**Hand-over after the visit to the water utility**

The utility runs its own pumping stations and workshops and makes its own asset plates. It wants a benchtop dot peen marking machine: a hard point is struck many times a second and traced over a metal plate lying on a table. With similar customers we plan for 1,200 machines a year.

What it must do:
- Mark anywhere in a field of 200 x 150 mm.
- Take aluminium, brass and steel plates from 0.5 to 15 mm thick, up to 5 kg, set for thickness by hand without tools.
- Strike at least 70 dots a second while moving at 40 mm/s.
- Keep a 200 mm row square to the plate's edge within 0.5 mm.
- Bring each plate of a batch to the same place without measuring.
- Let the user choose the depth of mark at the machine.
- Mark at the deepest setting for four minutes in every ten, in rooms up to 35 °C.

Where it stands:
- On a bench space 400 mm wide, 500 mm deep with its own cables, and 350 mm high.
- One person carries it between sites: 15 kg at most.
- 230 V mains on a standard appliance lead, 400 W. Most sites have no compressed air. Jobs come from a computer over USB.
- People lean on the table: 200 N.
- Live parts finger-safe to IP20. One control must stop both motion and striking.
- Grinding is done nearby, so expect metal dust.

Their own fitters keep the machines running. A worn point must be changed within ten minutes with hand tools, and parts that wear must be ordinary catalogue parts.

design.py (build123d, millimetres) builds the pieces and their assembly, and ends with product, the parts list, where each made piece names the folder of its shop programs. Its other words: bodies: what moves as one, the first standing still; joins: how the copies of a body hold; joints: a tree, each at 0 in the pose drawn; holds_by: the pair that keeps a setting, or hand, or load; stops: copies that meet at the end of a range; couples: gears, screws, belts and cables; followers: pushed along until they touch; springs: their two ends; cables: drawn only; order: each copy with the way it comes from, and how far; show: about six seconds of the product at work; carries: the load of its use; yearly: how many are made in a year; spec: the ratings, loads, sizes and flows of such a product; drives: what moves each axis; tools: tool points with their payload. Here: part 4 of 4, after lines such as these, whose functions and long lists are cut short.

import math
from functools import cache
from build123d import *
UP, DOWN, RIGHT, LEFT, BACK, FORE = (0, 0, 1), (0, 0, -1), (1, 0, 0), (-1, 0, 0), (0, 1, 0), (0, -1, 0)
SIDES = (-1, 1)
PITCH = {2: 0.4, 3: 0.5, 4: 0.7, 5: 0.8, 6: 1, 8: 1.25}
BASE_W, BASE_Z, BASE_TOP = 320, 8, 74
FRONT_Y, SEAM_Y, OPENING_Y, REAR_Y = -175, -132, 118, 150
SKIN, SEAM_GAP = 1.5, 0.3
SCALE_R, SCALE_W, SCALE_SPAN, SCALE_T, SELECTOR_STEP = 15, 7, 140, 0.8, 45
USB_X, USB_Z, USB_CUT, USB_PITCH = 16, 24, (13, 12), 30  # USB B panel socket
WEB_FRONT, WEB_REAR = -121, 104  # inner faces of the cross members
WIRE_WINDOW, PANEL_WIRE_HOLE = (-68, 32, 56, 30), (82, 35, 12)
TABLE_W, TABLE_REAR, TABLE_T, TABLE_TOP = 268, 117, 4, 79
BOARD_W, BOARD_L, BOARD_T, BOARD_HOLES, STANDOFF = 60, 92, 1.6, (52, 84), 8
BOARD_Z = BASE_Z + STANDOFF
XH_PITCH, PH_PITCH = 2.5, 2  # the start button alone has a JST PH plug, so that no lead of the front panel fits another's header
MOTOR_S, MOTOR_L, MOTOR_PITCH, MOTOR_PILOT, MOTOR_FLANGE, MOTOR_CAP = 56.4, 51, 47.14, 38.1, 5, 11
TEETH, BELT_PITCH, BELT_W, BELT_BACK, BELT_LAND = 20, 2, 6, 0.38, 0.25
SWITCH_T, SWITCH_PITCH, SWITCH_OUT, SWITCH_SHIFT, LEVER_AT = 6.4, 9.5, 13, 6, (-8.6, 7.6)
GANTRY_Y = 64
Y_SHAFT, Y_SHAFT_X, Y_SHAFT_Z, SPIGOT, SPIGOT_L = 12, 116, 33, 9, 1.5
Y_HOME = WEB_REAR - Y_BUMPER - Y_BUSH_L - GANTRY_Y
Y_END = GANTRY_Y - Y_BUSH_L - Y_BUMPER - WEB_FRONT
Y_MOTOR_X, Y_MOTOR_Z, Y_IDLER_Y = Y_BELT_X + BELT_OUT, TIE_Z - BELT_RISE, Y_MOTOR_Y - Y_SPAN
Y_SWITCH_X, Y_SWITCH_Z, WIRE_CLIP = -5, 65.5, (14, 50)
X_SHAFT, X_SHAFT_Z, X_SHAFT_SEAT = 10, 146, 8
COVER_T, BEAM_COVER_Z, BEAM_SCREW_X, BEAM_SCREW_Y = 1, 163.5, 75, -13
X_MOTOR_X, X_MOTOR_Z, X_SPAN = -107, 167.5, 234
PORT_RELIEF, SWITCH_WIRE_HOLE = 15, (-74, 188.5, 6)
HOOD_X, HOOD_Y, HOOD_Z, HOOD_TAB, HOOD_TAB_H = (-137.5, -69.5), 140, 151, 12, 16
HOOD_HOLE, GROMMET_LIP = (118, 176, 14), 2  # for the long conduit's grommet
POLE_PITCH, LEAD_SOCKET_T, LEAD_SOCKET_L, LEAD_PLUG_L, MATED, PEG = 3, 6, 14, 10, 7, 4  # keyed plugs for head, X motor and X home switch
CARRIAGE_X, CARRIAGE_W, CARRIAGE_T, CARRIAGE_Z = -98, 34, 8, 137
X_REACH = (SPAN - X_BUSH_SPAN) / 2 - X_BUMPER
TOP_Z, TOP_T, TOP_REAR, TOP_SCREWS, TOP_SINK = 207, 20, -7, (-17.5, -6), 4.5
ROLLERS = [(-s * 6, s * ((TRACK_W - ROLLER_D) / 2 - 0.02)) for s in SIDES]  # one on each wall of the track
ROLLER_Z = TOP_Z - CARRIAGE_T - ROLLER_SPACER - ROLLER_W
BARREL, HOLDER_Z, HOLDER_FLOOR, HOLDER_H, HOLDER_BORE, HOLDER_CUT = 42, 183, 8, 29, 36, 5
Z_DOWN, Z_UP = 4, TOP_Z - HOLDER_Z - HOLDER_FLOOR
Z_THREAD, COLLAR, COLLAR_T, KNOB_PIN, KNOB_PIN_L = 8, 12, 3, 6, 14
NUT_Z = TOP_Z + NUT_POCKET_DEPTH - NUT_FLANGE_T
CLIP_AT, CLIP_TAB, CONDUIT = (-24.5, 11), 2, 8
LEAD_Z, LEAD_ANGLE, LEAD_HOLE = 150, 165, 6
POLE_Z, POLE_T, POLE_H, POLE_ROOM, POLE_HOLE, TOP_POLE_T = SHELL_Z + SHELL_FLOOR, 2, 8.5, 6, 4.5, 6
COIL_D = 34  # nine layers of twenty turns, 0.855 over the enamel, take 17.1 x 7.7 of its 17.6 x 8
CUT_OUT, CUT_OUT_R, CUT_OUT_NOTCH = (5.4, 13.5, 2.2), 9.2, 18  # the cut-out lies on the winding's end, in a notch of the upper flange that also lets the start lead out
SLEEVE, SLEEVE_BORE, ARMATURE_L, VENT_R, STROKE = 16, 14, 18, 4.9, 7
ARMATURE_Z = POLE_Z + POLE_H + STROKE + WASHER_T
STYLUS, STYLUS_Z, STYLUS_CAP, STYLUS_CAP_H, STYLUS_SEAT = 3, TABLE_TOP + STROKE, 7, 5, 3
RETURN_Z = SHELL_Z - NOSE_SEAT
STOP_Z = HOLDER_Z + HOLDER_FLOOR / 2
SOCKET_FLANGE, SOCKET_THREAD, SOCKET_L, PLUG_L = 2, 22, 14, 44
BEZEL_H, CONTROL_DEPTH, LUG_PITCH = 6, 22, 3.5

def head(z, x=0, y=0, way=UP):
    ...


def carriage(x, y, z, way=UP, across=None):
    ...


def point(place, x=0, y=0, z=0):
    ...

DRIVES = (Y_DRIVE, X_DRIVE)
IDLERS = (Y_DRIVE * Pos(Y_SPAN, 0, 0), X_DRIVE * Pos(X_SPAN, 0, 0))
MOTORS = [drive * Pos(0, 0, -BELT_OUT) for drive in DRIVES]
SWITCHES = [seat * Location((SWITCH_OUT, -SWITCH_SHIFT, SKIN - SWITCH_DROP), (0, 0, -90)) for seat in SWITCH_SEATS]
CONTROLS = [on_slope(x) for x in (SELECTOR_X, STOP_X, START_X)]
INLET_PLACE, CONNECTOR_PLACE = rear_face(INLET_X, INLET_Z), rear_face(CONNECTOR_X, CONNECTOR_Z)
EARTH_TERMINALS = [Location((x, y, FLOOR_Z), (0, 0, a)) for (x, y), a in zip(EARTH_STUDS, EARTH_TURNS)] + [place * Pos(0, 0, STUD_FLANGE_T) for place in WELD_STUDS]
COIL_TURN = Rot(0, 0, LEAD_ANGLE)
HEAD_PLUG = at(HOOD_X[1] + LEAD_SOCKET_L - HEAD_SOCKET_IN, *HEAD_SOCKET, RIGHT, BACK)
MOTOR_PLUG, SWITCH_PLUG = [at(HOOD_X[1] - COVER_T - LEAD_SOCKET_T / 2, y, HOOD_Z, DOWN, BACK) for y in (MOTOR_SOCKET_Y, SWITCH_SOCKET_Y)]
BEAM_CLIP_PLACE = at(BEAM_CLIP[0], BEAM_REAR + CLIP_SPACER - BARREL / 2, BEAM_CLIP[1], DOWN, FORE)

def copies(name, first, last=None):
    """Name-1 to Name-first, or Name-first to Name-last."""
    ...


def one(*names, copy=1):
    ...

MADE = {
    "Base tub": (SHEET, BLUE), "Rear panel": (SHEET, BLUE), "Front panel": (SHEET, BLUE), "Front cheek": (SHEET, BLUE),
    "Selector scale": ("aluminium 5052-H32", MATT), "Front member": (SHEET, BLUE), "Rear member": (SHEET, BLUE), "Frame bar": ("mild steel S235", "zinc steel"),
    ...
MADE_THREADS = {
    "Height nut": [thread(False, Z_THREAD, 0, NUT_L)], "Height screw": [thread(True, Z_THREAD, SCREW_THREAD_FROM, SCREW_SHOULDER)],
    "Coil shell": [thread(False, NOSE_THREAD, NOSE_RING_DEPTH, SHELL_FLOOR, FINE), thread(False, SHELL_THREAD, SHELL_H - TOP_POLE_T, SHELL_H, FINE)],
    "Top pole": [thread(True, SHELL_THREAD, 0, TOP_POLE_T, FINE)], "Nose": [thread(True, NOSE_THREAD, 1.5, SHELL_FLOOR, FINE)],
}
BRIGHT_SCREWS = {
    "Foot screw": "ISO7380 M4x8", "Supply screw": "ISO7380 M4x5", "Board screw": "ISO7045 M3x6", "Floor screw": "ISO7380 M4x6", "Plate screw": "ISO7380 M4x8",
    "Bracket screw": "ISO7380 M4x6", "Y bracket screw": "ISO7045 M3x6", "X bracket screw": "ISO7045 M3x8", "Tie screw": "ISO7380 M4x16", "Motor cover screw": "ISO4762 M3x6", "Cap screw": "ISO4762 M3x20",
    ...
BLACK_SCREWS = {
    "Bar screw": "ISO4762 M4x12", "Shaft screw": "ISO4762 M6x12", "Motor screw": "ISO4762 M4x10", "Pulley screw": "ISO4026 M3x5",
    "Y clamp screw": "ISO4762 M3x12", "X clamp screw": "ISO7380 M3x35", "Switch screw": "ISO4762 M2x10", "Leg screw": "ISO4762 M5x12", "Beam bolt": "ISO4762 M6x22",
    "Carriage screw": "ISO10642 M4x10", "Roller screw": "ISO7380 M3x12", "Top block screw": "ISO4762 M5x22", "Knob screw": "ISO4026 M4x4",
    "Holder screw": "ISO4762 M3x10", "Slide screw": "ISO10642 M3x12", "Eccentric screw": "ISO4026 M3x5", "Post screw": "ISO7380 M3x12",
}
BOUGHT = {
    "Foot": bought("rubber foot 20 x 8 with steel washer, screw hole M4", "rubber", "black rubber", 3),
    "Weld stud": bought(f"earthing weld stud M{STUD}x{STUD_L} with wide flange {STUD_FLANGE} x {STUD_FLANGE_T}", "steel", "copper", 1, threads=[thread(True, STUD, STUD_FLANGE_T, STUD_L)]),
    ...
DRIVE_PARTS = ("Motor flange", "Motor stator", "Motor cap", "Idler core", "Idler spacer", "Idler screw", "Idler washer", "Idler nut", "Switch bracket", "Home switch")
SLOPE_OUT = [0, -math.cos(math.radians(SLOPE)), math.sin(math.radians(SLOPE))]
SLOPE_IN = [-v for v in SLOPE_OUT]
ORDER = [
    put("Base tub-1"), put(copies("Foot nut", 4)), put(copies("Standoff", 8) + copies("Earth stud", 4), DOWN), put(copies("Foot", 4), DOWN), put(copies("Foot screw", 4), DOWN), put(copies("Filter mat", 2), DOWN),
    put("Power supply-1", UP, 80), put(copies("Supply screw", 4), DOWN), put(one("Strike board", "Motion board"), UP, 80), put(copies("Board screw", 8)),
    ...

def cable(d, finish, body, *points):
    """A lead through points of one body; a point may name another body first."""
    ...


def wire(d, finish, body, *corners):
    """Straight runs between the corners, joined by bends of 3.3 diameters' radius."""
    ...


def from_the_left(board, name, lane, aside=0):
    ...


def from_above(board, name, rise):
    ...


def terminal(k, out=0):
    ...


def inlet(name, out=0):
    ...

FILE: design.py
def earth(k, out=0):
    return point(EARTH_TERMINALS[k], 17 + out, 0, 2)


def socket(x, z, out=0):
    return point(CONNECTOR_PLACE, x, -z, -12 - out)


def lugs(k, lug, out):
    return point(CONTROLS[k], LUG_PITCH * lug, 0, -CONTROL_DEPTH - 6 - out)


def switch_lug(k, x):
    return point(SWITCHES[k], x, -8.5, SWITCH_T / 2)


def nudged(by, *points):
    return [[a + b for a, b in zip(p, by)] for p in points]


def conduit_mouth(inside, y=0, z=0):
    return HOOD_X[1] - inside, HOOD_HOLE[0] + y, HOOD_HOLE[1] + z


def at_plug(place, pole, out=0):
    return point(place, POLE_PITCH * pole, 0, LEAD_PLUG_L + out)


def at_socket(place, pole, out=0, aside=0):
    return point(place, POLE_PITCH * pole, aside, -LEAD_SOCKET_L - out)


def by_the_bush(r, aside, z):
    """A point of the head, from the plane of its lead bush."""
    return point(head(LEAD_Z + z) * COIL_TURN, r, aside)


def beam_clip(x, y, z):
    return point(BEAM_CLIP_PLACE, CLIP_AT[0] + y, CLIP_AT[1] + x, -z)


RED, GREY, EARTH_GREEN = "red plastic", "grey plastic", "#9ac030 plastic"
PAIR, PHASES = (RED, "black plastic"), list(zip((-1.5, -0.5, 0.5, 1.5), ("black plastic", "green plastic", RED, "yellow plastic")))
HEAD_CORES = ((-1.5, 1.2, RED), (-0.5, 1.2, RED), (0.5, 0.8, RED), (1.5, 0.8, RED))
CONDUIT_END, GROMMET_IN = (27.5, -1, 6), COVER_T + GROMMET_LIP
# Supply rails
#   230 V, 3.15 A fuse and two-pole switch in the inlet -> power supply. Earth: inlet -> its own stud in the tub; supply, rear panel and table each from a stud of their own.
#   24 V, 14.6 A, power supply -> strike board (6.3 A fuse, 2200 uF) -> link -> motion board.
#   24 V RUN, behind the 10 A relay that start pulls in and that stop or the coil's cut-out drops -> coil; over the link (3 A) and through a blocking diode -> both stepper drivers.
#   12 V, 0.1 A, for the pulse timer, the shunt's amplifier and the current limit on the strike board; 5 V, 0.5 A, for the logic on the motion board.
# Loads and inputs
#   Y motor, 1.5 A: DRV8825 A2 (2.2 A at most), plug J3, its own lead.      X motor, 1.5 A: DRV8825 A1, plug J2, connector pins 1-4, long conduit, motor socket.
#   Coil, pulses that end at 17.5 A at most, 6.7 A rms: three 35 A MOSFETs, plug J2 (10 A), connector pins 5-6, 0.5 mm2 PTFE cores in both conduits, head socket.
#   Its cut-out lies in series with the relay's coil: plug J2, connector pins 7-8, both conduits, head socket.
#   X home: input PD3, plug J4, connector pins 9-10, long conduit, switch socket. Y home: input PD4, plug J5.
#   Relay closed: input PD2. Cut-out open: input PC2. On either the controller halts at the dot that it has reached and says why; after start it homes, and goes on from that dot.
#   Start, stop and selector: strike board J6 (PH, 2 poles), J5 (XH, 2 poles) and J4 (XH, 3 poles), through the front member. USB: motion board J6. The fan is the supply's own.
#   The steppers run open loop: there are no encoders and no brakes.
CABLES = [
    cable(10, "black plastic", "frame", *[point(CONNECTOR_PLACE, 0, 0, out) for out in (36, PLUG_L, PLUG_L + 11)], (5, 238, 38), (60, 250, 36), (122, 238, 43), (150, 205, 62), (132, 177, 80),
          *[("gantry", *p) for p in (conduit_mouth(-30, 2, -6), conduit_mouth(-5), conduit_mouth(GROMMET_IN))]),
    cable(CONDUIT, "black plastic", "gantry", beam_clip(0, 0, -5), beam_clip(0, 0, 5), beam_clip(0, 0, 12), (-39, 100, 232), ("carriage", -74, 77, 280),
          ("head", -117, 36, 236), *[("head", *point(head(z, *CLIP_AT))) for z in (STOP_Z + 12, STOP_Z + 5, STOP_Z - 5, STOP_Z - 10)], ("head", *by_the_bush(*CONDUIT_END))),
    # Mains; the inlet's earth lead is its longest
    wire(2.2, "brown plastic", "frame", inlet("live"), inlet("live", 34), (-90, 100, 40), terminal(8, 12), terminal(8)),

    wire(2.2, "blue plastic", "frame", inlet("neutral"), inlet("neutral", 28), (-84, 101, 25), (terminal(7)[0], 101, 26), terminal(7, 2), terminal(7)),
    wire(2.2, EARTH_GREEN, "frame", inlet("earth"), inlet("earth", 51), (-136, 129, 24), earth(0, 18), earth(0)),
    wire(2.2, EARTH_GREEN, "frame", earth(1), earth(1, 8), (-37, 114, 27), terminal(6, 18), terminal(6)),
    wire(2.2, EARTH_GREEN, "frame", earth(2), earth(2, 8), (-146, 137, 28), (-112, 141, 28), earth(4, 11), earth(4)),
    wire(2.2, EARTH_GREEN, "frame", earth(3), earth(3, 12), (-31, 136, 61), (-150, 136, 61), (-150, 120, 61), (-45, 120, 61), (-45, 120, 42), (-45, 97, 42), earth(5, 42), earth(5)),  # long enough for the table to slide right out
    # Along the cable way between the supply and the boards
    wire(2.2, RED, "frame", terminal(1), terminal(1, 12), (20.5, 100, 30), (20.5, -10, 30), *from_the_left("strike", "supply", 24, 2)),
    wire(2.2, "black plastic", "frame", terminal(3), terminal(3, 14), (20.5, 102, 27), (20.5, -14, 27), *from_the_left("strike", "supply", 21, -2)),
    wire(3.6, "black plastic", "frame", socket(-3, -3), socket(-3, -3, 14), (24, 122, 13.8), (22, 80, 12), (22, -25, 12), *from_the_left("strike", "head", 22)),
    wire(3.4, GREY, "frame", socket(3, -1), socket(3, -1, 20), (24, 116, 19), (22.5, 90, 17), (22.5, 40, 17), *from_the_left("motion", "x motor", 22.5)),
    wire(2.2, GREY, "frame", socket(0, 4), socket(0, 4, 27), (29, 111, 24), (29, 90, 17), (28, 70, 16), *from_the_left("motion", "x home", 28)),
    wire(3.2, "black plastic", "frame", (USB_X, REAR_Y - SKIN - 20, USB_Z), (USB_X, 123, USB_Z), (24, 108, 26), (24.5, 90, 22.5), *from_the_left("motion", "usb", 24.5)),
    *[wire(1.2, finish, "frame", switch_lug(0, lug), (-6 - lug, 101.3, 61 + 0.7 * s), *nudged((0.7 * s, 0, 0.7 * s), (WIRE_CLIP[0], WEB_REAR - 2, 61), (WIRE_CLIP[0], WEB_REAR - 2, 38), (21.3, 99, 34), (21.3, 66, 34), (24.5, 56, 27)),
           *from_the_left("motion", "y home", 27 + s, -1.25 * s))
      for s, lug, finish in zip(SIDES, (8, -8), PAIR)],
    *[wire(1.2, finish, "frame", *nudged((1.25 * k, 0, 0), point(MOTORS[0], MOTOR_S / 2 + 1, 0, MOTOR_CAP / 2 - MOTOR_L)), *nudged((0, 2.5 * k, 0), *from_above("motion", "y motor", Y_MOTOR_Z - BOARD_Z - BOARD_T))) for k, finish in PHASES],
    wire(1.8, GREY, "frame", *from_above("strike", "link", 17)[::-1], *from_above("motion", "link", 17)),  # flat, seven cores
    # Front panel
    *[wire(1.2, finish, "frame", *nudged((out_of_middle * lug, 0, 0), *from_above("strike", name, 17)[::-1]), *[(PANEL_WIRE_HOLE[0] + 2.2 * (k - 1), y, PANEL_WIRE_HOLE[1] + 1.4 * lug) for y in (WEB_FRONT + 8, WEB_FRONT - 13 + 4 * (k == 1))],
           *[lugs(k, lug, out) for out in (6 + 1.5 * lug, 0)[k == 1:]])
      for k, (name, used, out_of_middle) in enumerate((("selector", (-1, 0, 1), XH_PITCH), ("stop", SIDES, XH_PITCH / 2), ("start", SIDES, PH_PITCH / 2))) for lug, finish in zip(used, (*PAIR, "yellow plastic"))],
    # From the long conduit to the three sockets in the motor cover
    *[wire(1.2, finish, "gantry", conduit_mouth(GROMMET_IN - 0.5, 1.3 * k, -1), conduit_mouth(8.2, 1.3 * k, -1), at_socket(MOTOR_PLUG, k, 1.5, -1.5), at_socket(MOTOR_PLUG, k, 0, -1.5)) for k, finish in PHASES],
    *[wire(d, finish, "gantry", conduit_mouth(GROMMET_IN, -1, 2 + 1.3 * k), conduit_mouth(7.5, -1, 2 + 1.3 * k), at_socket(HEAD_PLUG, k, 4.5), at_socket(HEAD_PLUG, k)) for k, d, finish in HEAD_CORES],
    *[wire(1.2, finish, "gantry", conduit_mouth(GROMMET_IN, -2.5, 0.7 * s - 2), conduit_mouth(8, -2.5, 0.7 * s - 2), at_socket(SWITCH_PLUG, s / 2, 5, -1.5), at_socket(SWITCH_PLUG, s / 2, 0, -1.5)) for s, finish in zip(SIDES, PAIR)],
    # The leads of the X motor and the X home switch, to their plugs
    *[wire(1.2, finish, "gantry", *nudged((0, 1.3 * k, 0), point(MOTORS[1], MOTOR_S / 2 + 1, 0, MOTOR_CAP / 2 - MOTOR_L), (-73.5, 133, X_MOTOR_Z), (-73.5, 135, 136.5)), at_plug(MOTOR_PLUG, k, 4.5), at_plug(MOTOR_PLUG, k))
      for k, finish in PHASES],
    *[wire(1.2, finish, "gantry", switch_lug(1, lug), (-131.5, 64 + 1.5 * s, 173), *nudged((0, 0, 0.7 * s), (-127 + s, 66, 181), (-119, 77.5, SWITCH_WIRE_HOLE[1]), (SWITCH_WIRE_HOLE[0], 77, SWITCH_WIRE_HOLE[1]),
           (SWITCH_WIRE_HOLE[0], 91, SWITCH_WIRE_HOLE[1])), (-76.5, 88.5 + 0.7 * s, 174), (-74, 88.5 + 0.7 * s, 136.5), at_plug(SWITCH_PLUG, s / 2, 4.5), at_plug(SWITCH_PLUG, s / 2)) for s, lug, finish in zip(SIDES, (8, -8), PAIR)],
    # The head's four leads: from its plug into the short conduit, and from the conduit's other end to the coil and the cut-out
    *[wire(d, finish, "gantry", at_plug(HEAD_PLUG, k), at_plug(HEAD_PLUG, k, 4), (beam_clip(0, 0, 0)[0], *at_plug(HEAD_PLUG, k / 2)[1:]), beam_clip(0, -1.3 * k, -5)) for k, d, finish in HEAD_CORES],
    *[wire(1.2, RED, "head", by_the_bush(CONDUIT_END[0] + s, *CONDUIT_END[1:]), by_the_bush(CONDUIT_END[0] + s, 0, -0.65 * s), by_the_bush(COIL_D / 2, 0, -0.65 * s)) for s in SIDES],
    *[wire(0.8, RED, "head", by_the_bush(CONDUIT_END[0], CONDUIT_END[1] + 1.5 * s, CONDUIT_END[2]), by_the_bush(CONDUIT_END[0], 1.2 * s, -0.6), by_the_bush(COIL_D / 2 + 0.45, 1.2 * s, -0.6),
           by_the_bush(COIL_D / 2 + 0.45, 1.2 * s, 5.8), by_the_bush(CUT_OUT_R + CUT_OUT[0], 1.2 * s, 5.8)) for s in SIDES],
]

DOT = [{"move": {"strike": STROKE - 1}, "seconds": 0.07}, {"move": {"strike": 0}, "seconds": 0.07}]
BELT_PULL = 26
# 82 pulses a second, each ended when the current reaches 14, 15.5 or 17.5 A, throw the 25 g of armature and stylus over a gap of 3 mm with about 18, 30 or 45 mJ, the coil cold or hot.
# Copper and iron heat the coil with 20, 24 or 30 W. Through resin, shell, slide and carriage it sheds 21 W at 110 C in a room of 25 C: the light blow may strike all the time, the medium three quarters of it, the strong half. This holds for the bare head; the guard shortens these times, and by how much is to be tested.
STRIKE_PULL, RECOIL = 40, 60  # N: the pull at 3150 ampere-turns at the stroke's end, 34 at its start, for a quarter of the time; and what the head's mounting must bear
TURN = 360 / (TEETH * BELT_PITCH)
product = {
    "name": "Benchtop dot peen marking machine, 200 x 150",
    "yearly": 1200,
    "pieces": {
        **{name: {"folder": name.lower().replace(" ", "_"), "material": material, "finish": finish, **({"threads": MADE_THREADS[name]} if name in MADE_THREADS else {})} for name, (material, finish) in MADE.items()},
        **{name: {"bought": size, "finish": "zinc steel"} for name, size in BRIGHT_SCREWS.items()},
        **{name: {"bought": size, "finish": "blackened steel"} for name, size in BLACK_SCREWS.items()},
        **BOUGHT,
    },
    "bodies": {
        "frame": ["Base tub-1"],
        "gantry": [*copies("Y block", 2), *copies("Y bush", 4), *copies("Tie screw", 8), *copies("Upright", 2), *copies("Leg screw", 8), *copies("Beam bolt", 4), *copies("Beam cover screw", 2),
                   *copies("X bumper", 2), *copies("Motor cover screw", 2), *copies("Y clamp screw", 2), *copies("Motor screw", 5, 8), *copies("X bracket screw", 2), *copies("Motor washer", 4),
                   *[c for name in ("Switch bracket nut", "Switch screw", "Switch nut") for c in copies(name, 3, 4)],
                   *[c for name in ("Tie dowel", "Leg dowel", "Ring dowel") for c in copies(name, 4)], *copies("Lead plug", 2),
                   *one("Head socket", "Motor socket", "Switch socket", "Switch plug", "Clip spacer", "Spacer screw"),
                   *one("Large grommet", "Beam grommet", "Cross tie", "Beam", "Beam cover", "X shaft", "Motor cover", "Belt clamp", "Trip pin", "X belt"), *one(*DRIVE_PARTS, "Conduit clip", copy=2)],
        "carriage": [*one("Bearing block", "Carriage", "Top block", "Height nut", "Roller eccentric", "Eccentric screw"), *one("Belt clamp", "Trip pin", copy=2), *copies("Carriage screw", 4),
                     *[c for name in ("X bush", "Circlip", "X clamp screw", "Roller inner ring", "Roller spacer", "Roller screw", "Top block screw", "Rod bush") for c in copies(name, 2)]],
        "head": [*one("Head holder", "Head slide", "Stop pin", "Pad spring", "Slide pad", "Conduit clip", "Clip screw", "Solenoid cap", "Cushion", "Coil shell", "Lead grommet", "Lower pole", "Top pole", "Bobbin", "Coil", "Thermal switch",
                      "Potting", "Guide sleeve", "Nose", "Nose ring", "Nose bush", "Return spring", "Height spring", "Brake ring", "Head guard"), *copies("Guard spacer", 2), *copies("Guard screw", 2), *copies("Slide screw", 2), *copies("Guide rod", 2), *copies("Holder screw", 3), *copies("Cap screw", 4)],
        "knob": one("Height screw", "Height knob", "Knob screw"),
        "armature": [*one("Armature", "Push pin"), *copies("Armature washer", 2)],
        "stylus": one("Stylus", "Stylus cap"),
        **{f"{axis} rotor": one("Motor rotor", "Pulley", "Pulley screw", copy=k) for k, axis in enumerate("yx", 1)},
        **{f"{axis} idler": one("Idler wheel", copy=k) for k, axis in enumerate("yx", 1)},
        **{f"{axis} lever": one("Switch lever", copy=k) for k, axis in enumerate("yx", 1)},
        **{f"roller {k}": one("Roller outer ring", copy=k) for k in (1, 2)},
        "selector": ["Selector knob-1"], "stop button": ["Stop button-1"], "start button": ["Start button-1"], "rocker": ["Mains rocker-1"],
    },
    "joins": [
        *[[c, sheet, "press"] for sheet, clinched in (
            ("Base tub-1", copies("Foot nut", 4) + copies("Standoff", 8) + copies("Earth stud", 4)),
            ("Front member-1", copies("Floor nut", 3) + copies("Ledge nut", 2) + copies("Cover nut", 4)), ("Rear member-1", copies("Floor nut", 4, 6) + copies("Ledge nut", 3, 6)),
            ("Rear panel-1", copies("Sill nut", 2) + copies("Connector nut", 4) + copies("Inlet nut", 2)),
            ("Switch bracket-1", copies("Switch bracket nut", 2)), ("Switch bracket-2", copies("Switch bracket nut", 3, 4))) for c in clinched],
        *[[c, "Front panel-1", "weld"] for c in copies("Front cheek", 2)],  # TIG, ground flush
        ["Weld stud-1", "Rear panel-1", "weld"], ["Weld stud-2", "Table-1", "weld"],  # by capacitor discharge
        *[[c, sheet, "glue"] for c, sheet in zip(copies("Filter mat", 3), one("Base tub", "Base tub", "Rear panel"))],
        ["Selector scale-1", "Front panel-1", "glue"], ["Wire clip-1", "Rear member-1", "glue"], *[[c, "Mains inlet-1", "press"] for c in copies("Inlet terminal", 3)],
        *[[c, member, "glue"] for c, member in zip(copies("Table rest", 4), one("Front member", "Rear member") * 2)], *[[f"Table post-{k}", f"Frame bar-{k}", "press"] for k in (1, 2)],
        *[[c, f"Y block-{k}", "press"] for k in (1, 2) for name in ("Tie dowel", "Leg dowel") for c in copies(name, 2 * k - 1, 2 * k)], *[[c, f"Upright-{k}", "press"] for k in (1, 2) for c in copies("Ring dowel", 2 * k - 1, 2 * k)],
        *[[f"Y bush-{k + n}", f"Y block-{k}", "glue"] for k in (1, 2) for n in (0, 2)],  # here and in the next line: retaining compound of a grade that can be drawn out
        *[[f"X bush-{k}", "Bearing block-1", "glue"] for k in (1, 2)], *[["X shaft-1", c, "glue"] for c in copies("Upright", 2)],
        *[[f"Circlip-{k}", f"X bush-{k}", "snap"] for k in (1, 2)],
        ["Trip pin-1", "Cross tie-1", "press"], ["Trip pin-2", "Bearing block-1", "press"], ["Stop pin-1", "Head slide-1", "press"],
        *[[c, "Top block-1", "press"] for c in ["Height nut-1", *copies("Rod bush", 2)]], *[[c, "Head holder-1", "press"] for c in copies("Guide rod", 2)],
        *[[c, "Push pin-1", "press"] for c in ["Armature-1", *copies("Armature washer", 2)]],
        ["Nose bush-1", "Nose-1", "press"], ["Lead grommet-1", "Coil shell-1", "press"], ["Beam grommet-1", "Beam-1", "press"],
        ["Panel grommet-1", "Front member-1", "snap"], *[[c, "Motor cover-1", "snap"] for c in one("Large grommet", "Head socket", "Motor socket", "Switch socket")],
        ["Lead plug-1", "Head socket-1", "press"], ["Lead plug-2", "Motor socket-1", "press"], ["Switch plug-1", "Switch socket-1", "press"],
        *[[f"Y bumper-{k + n}", f"Y shaft-{k}", "press"] for k in (1, 2) for n in (0, 2)], *[[c, "X shaft-1", "press"] for c in copies("X bumper", 2)],  # stretched on
        ["Coil-1", "Bobbin-1", "linked"], ["Thermal switch-1", "Coil-1", "glue"], *[["Potting-1", c, "glue"] for c in one("Coil", "Coil shell", "Bobbin")],
        ["Stylus-1", "Stylus cap-1", "solder"],  # silver brazed by torch
    ],
    "joints": [
        {"name": "y", "type": "slide", "on": "frame", "moves": "gantry", "at": [0, GANTRY_Y, Y_SHAFT_Z], "axis": FORE, "range": [-Y_HOME, Y_END]},
        {"name": "x", "type": "slide", "on": "gantry", "moves": "carriage", "at": [CARRIAGE_X, GANTRY_Y, X_SHAFT_Z], "axis": RIGHT, "range": [-X_REACH - CARRIAGE_X, X_REACH - CARRIAGE_X]},
        {"name": "z", "type": "slide", "on": "carriage", "moves": "head", "at": point(head(TOP_Z)), "axis": UP, "range": [-Z_DOWN, Z_UP]},
        {"name": "knob", "type": "hinge", "on": "head", "moves": "knob", "at": point(head(HOLDER_Z)), "axis": UP, "range": [z * 360 / PITCH[Z_THREAD] for z in (-Z_DOWN, Z_UP)], "holds_by": one("Brake ring", "Height screw")},
        {"name": "strike", "type": "slide", "on": "head", "moves": "armature", "at": point(head(ARMATURE_Z)), "axis": DOWN, "range": [0, STROKE]},
        {"name": "stylus", "type": "slide", "on": "head", "moves": "stylus", "at": point(head(RETURN_Z)), "axis": DOWN, "range": [0, STROKE]},
        *[{"name": f"{axis} {part}", "type": "hinge", "on": on, "moves": f"{axis} {part}", "at": point(place), "axis": way}
          for axis, on, way, places in zip("yx", ("frame", "gantry"), (LEFT, FORE), zip(DRIVES, IDLERS)) for part, place in zip(("rotor", "idler"), places)],
        *[{"name": f"{axis} lever", "type": "hinge", "on": on, "moves": f"{axis} lever", "at": point(place, *LEVER_AT, SWITCH_T / 2), "axis": DOWN, "range": [0, 10.5]}
          for axis, on, place in zip("yx", ("frame", "gantry"), SWITCHES)],
        *[{"name": f"roller {k}", "type": "hinge", "on": "carriage", "moves": f"roller {k}", "at": point(carriage(x, y, ROLLER_Z - X_SHAFT_Z)), "axis": UP} for k, (x, y) in enumerate(ROLLERS, 1)],
        {"name": "selector", "type": "hinge", "on": "frame", "moves": "selector", "at": point(CONTROLS[0]), "axis": SLOPE_OUT, "range": [-SELECTOR_STEP, SELECTOR_STEP], "holds_by": one("Selector body", "Selector knob")},
        *[{"name": name, "type": "slide", "on": "frame", "moves": name, "at": point(place), "axis": SLOPE_IN, "range": [0, 2]} for name, place in zip(("stop button", "start button"), CONTROLS[1:])],
        {"name": "rocker", "type": "hinge", "on": "frame", "moves": "rocker", "at": point(INLET_PLACE, 14, 0, 2), "axis": LEFT, "range": [0, 18], "holds_by": one("Mains inlet", "Mains rocker")},
    ],
    "stops": [
        {"joint": "y", "at": -Y_HOME, "between": ["Y bush-3", "Y bumper-3"]}, {"joint": "y", "at": Y_END, "between": ["Y bush-1", "Y bumper-1"]},
        {"joint": "x", "at": -X_REACH - CARRIAGE_X, "between": ["X bush-1", "X bumper-1"]}, {"joint": "x", "at": X_REACH - CARRIAGE_X, "between": ["X bush-2", "X bumper-2"]},
        {"joint": "z", "at": -Z_DOWN, "between": one("Stop pin", "Carriage")}, {"joint": "z", "at": Z_UP, "between": one("Head holder", "Top block")},
        {"joint": "strike", "at": 0, "between": ["Armature washer-2", "Cushion-1"]}, {"joint": "strike", "at": STROKE, "between": one("Armature washer", "Lower pole")},
    ],
    "couples": [
        {"follows": "z", "drive": "knob", "ratio": PITCH[Z_THREAD] / 360, "between": one("Height nut", "Height screw")},
        *[{"follows": f"{axis} rotor", "drive": axis, "ratio": way * TURN, "between": one("Pulley", "Belt clamp", copy=k), "belt": f"{axis.upper()} belt-1"} for k, (axis, way) in enumerate(zip("yx", SIDES), 1)],
        *[{"follows": f"roller {k}", "drive": "x", "between": [f"Roller outer ring-{k}", "Beam-1"], "friction": True} for k in (1, 2)],
        *[{"follows": f"{axis} idler", "drive": f"{axis} rotor", "between": one("Idler wheel", "Pulley", copy=k), "belt": f"{axis.upper()} belt-1"} for k, axis in enumerate("yx", 1)],
    ],
    "followers": [
        {"joint": "stylus", "between": one("Stylus cap", "Push pin"), "toward": -1},
        *[{"joint": f"{axis} lever", "between": one("Switch lever", "Trip pin", copy=k), "toward": -1} for k, axis in enumerate("yx", 1)],
    ],
    "springs": [
        {"copy": "Return spring-1", "from": ["head", point(head(RETURN_Z))], "to": ["stylus", point(head(POLE_Z))]},
        {"copy": "Height spring-1", "from": ["head", point(head(HOLDER_Z + HOLDER_FLOOR))], "to": ["carriage", point(head(NUT_Z))]},
    ],
    "drives": [
        *[{"joint": axis, "by": one("Motor stator", "Motor rotor", copy=k), "rated": BELT_PULL, "peak": 60, "speed": 100} for k, axis in enumerate("yx", 1)],
        {"joint": "strike", "by": one("Coil", "Armature"), "rated": STRIKE_PULL / 4, "peak": STRIKE_PULL, "speed": 2500},
    ],
    "tools": [{"on": "Stylus-1", "at": point(head(STYLUS_Z)), "payload_kg": 0}],
    "cables": CABLES,
    "order": ORDER,
    "show": [
        {"move": {"knob": 1080}, "seconds": 0.5}, {"move": {"knob": 0}, "seconds": 0.5},
        {"move": {"start button": 2}, "seconds": 0.15}, {"move": {"start button": 0}, "seconds": 0.15},
        *[step for x, y, seconds in ((30, 25, 0.4), (45, 25, 0.15), (60, 25, 0.15), (45, 40, 0.15), (45, 55, 0.15), (190, 140, 1), (175, 140, 0.15), (160, 140, 0.15))
          for step in ({"move": {"x": x, "y": y}, "seconds": seconds}, *DOT)],
        {"move": {"x": 0, "y": 0}, "seconds": 1.3},
    ],
    "carries": [{"on": ["Table-1"], "newtons": 50}],
    "spec": {
        "grams": 12500,
        "size": [BASE_W, None, None], "volts": 230, "watts": 400, "ip": 20,  # for the live parts: a finger goes into the slots beside the table, but reaches none of them
        "work": [{"drive": "knob", "by": "finger", "out": "z", "travel": Z_DOWN + Z_UP, "newtons": 90}],
        "loads": [{"on": "Coil shell-1", "newtons": RECOIL, "way": UP}, {"on": "Table-1", "newtons": 200, "way": DOWN, "at": [0, -55, TABLE_TOP]}],
    },
}
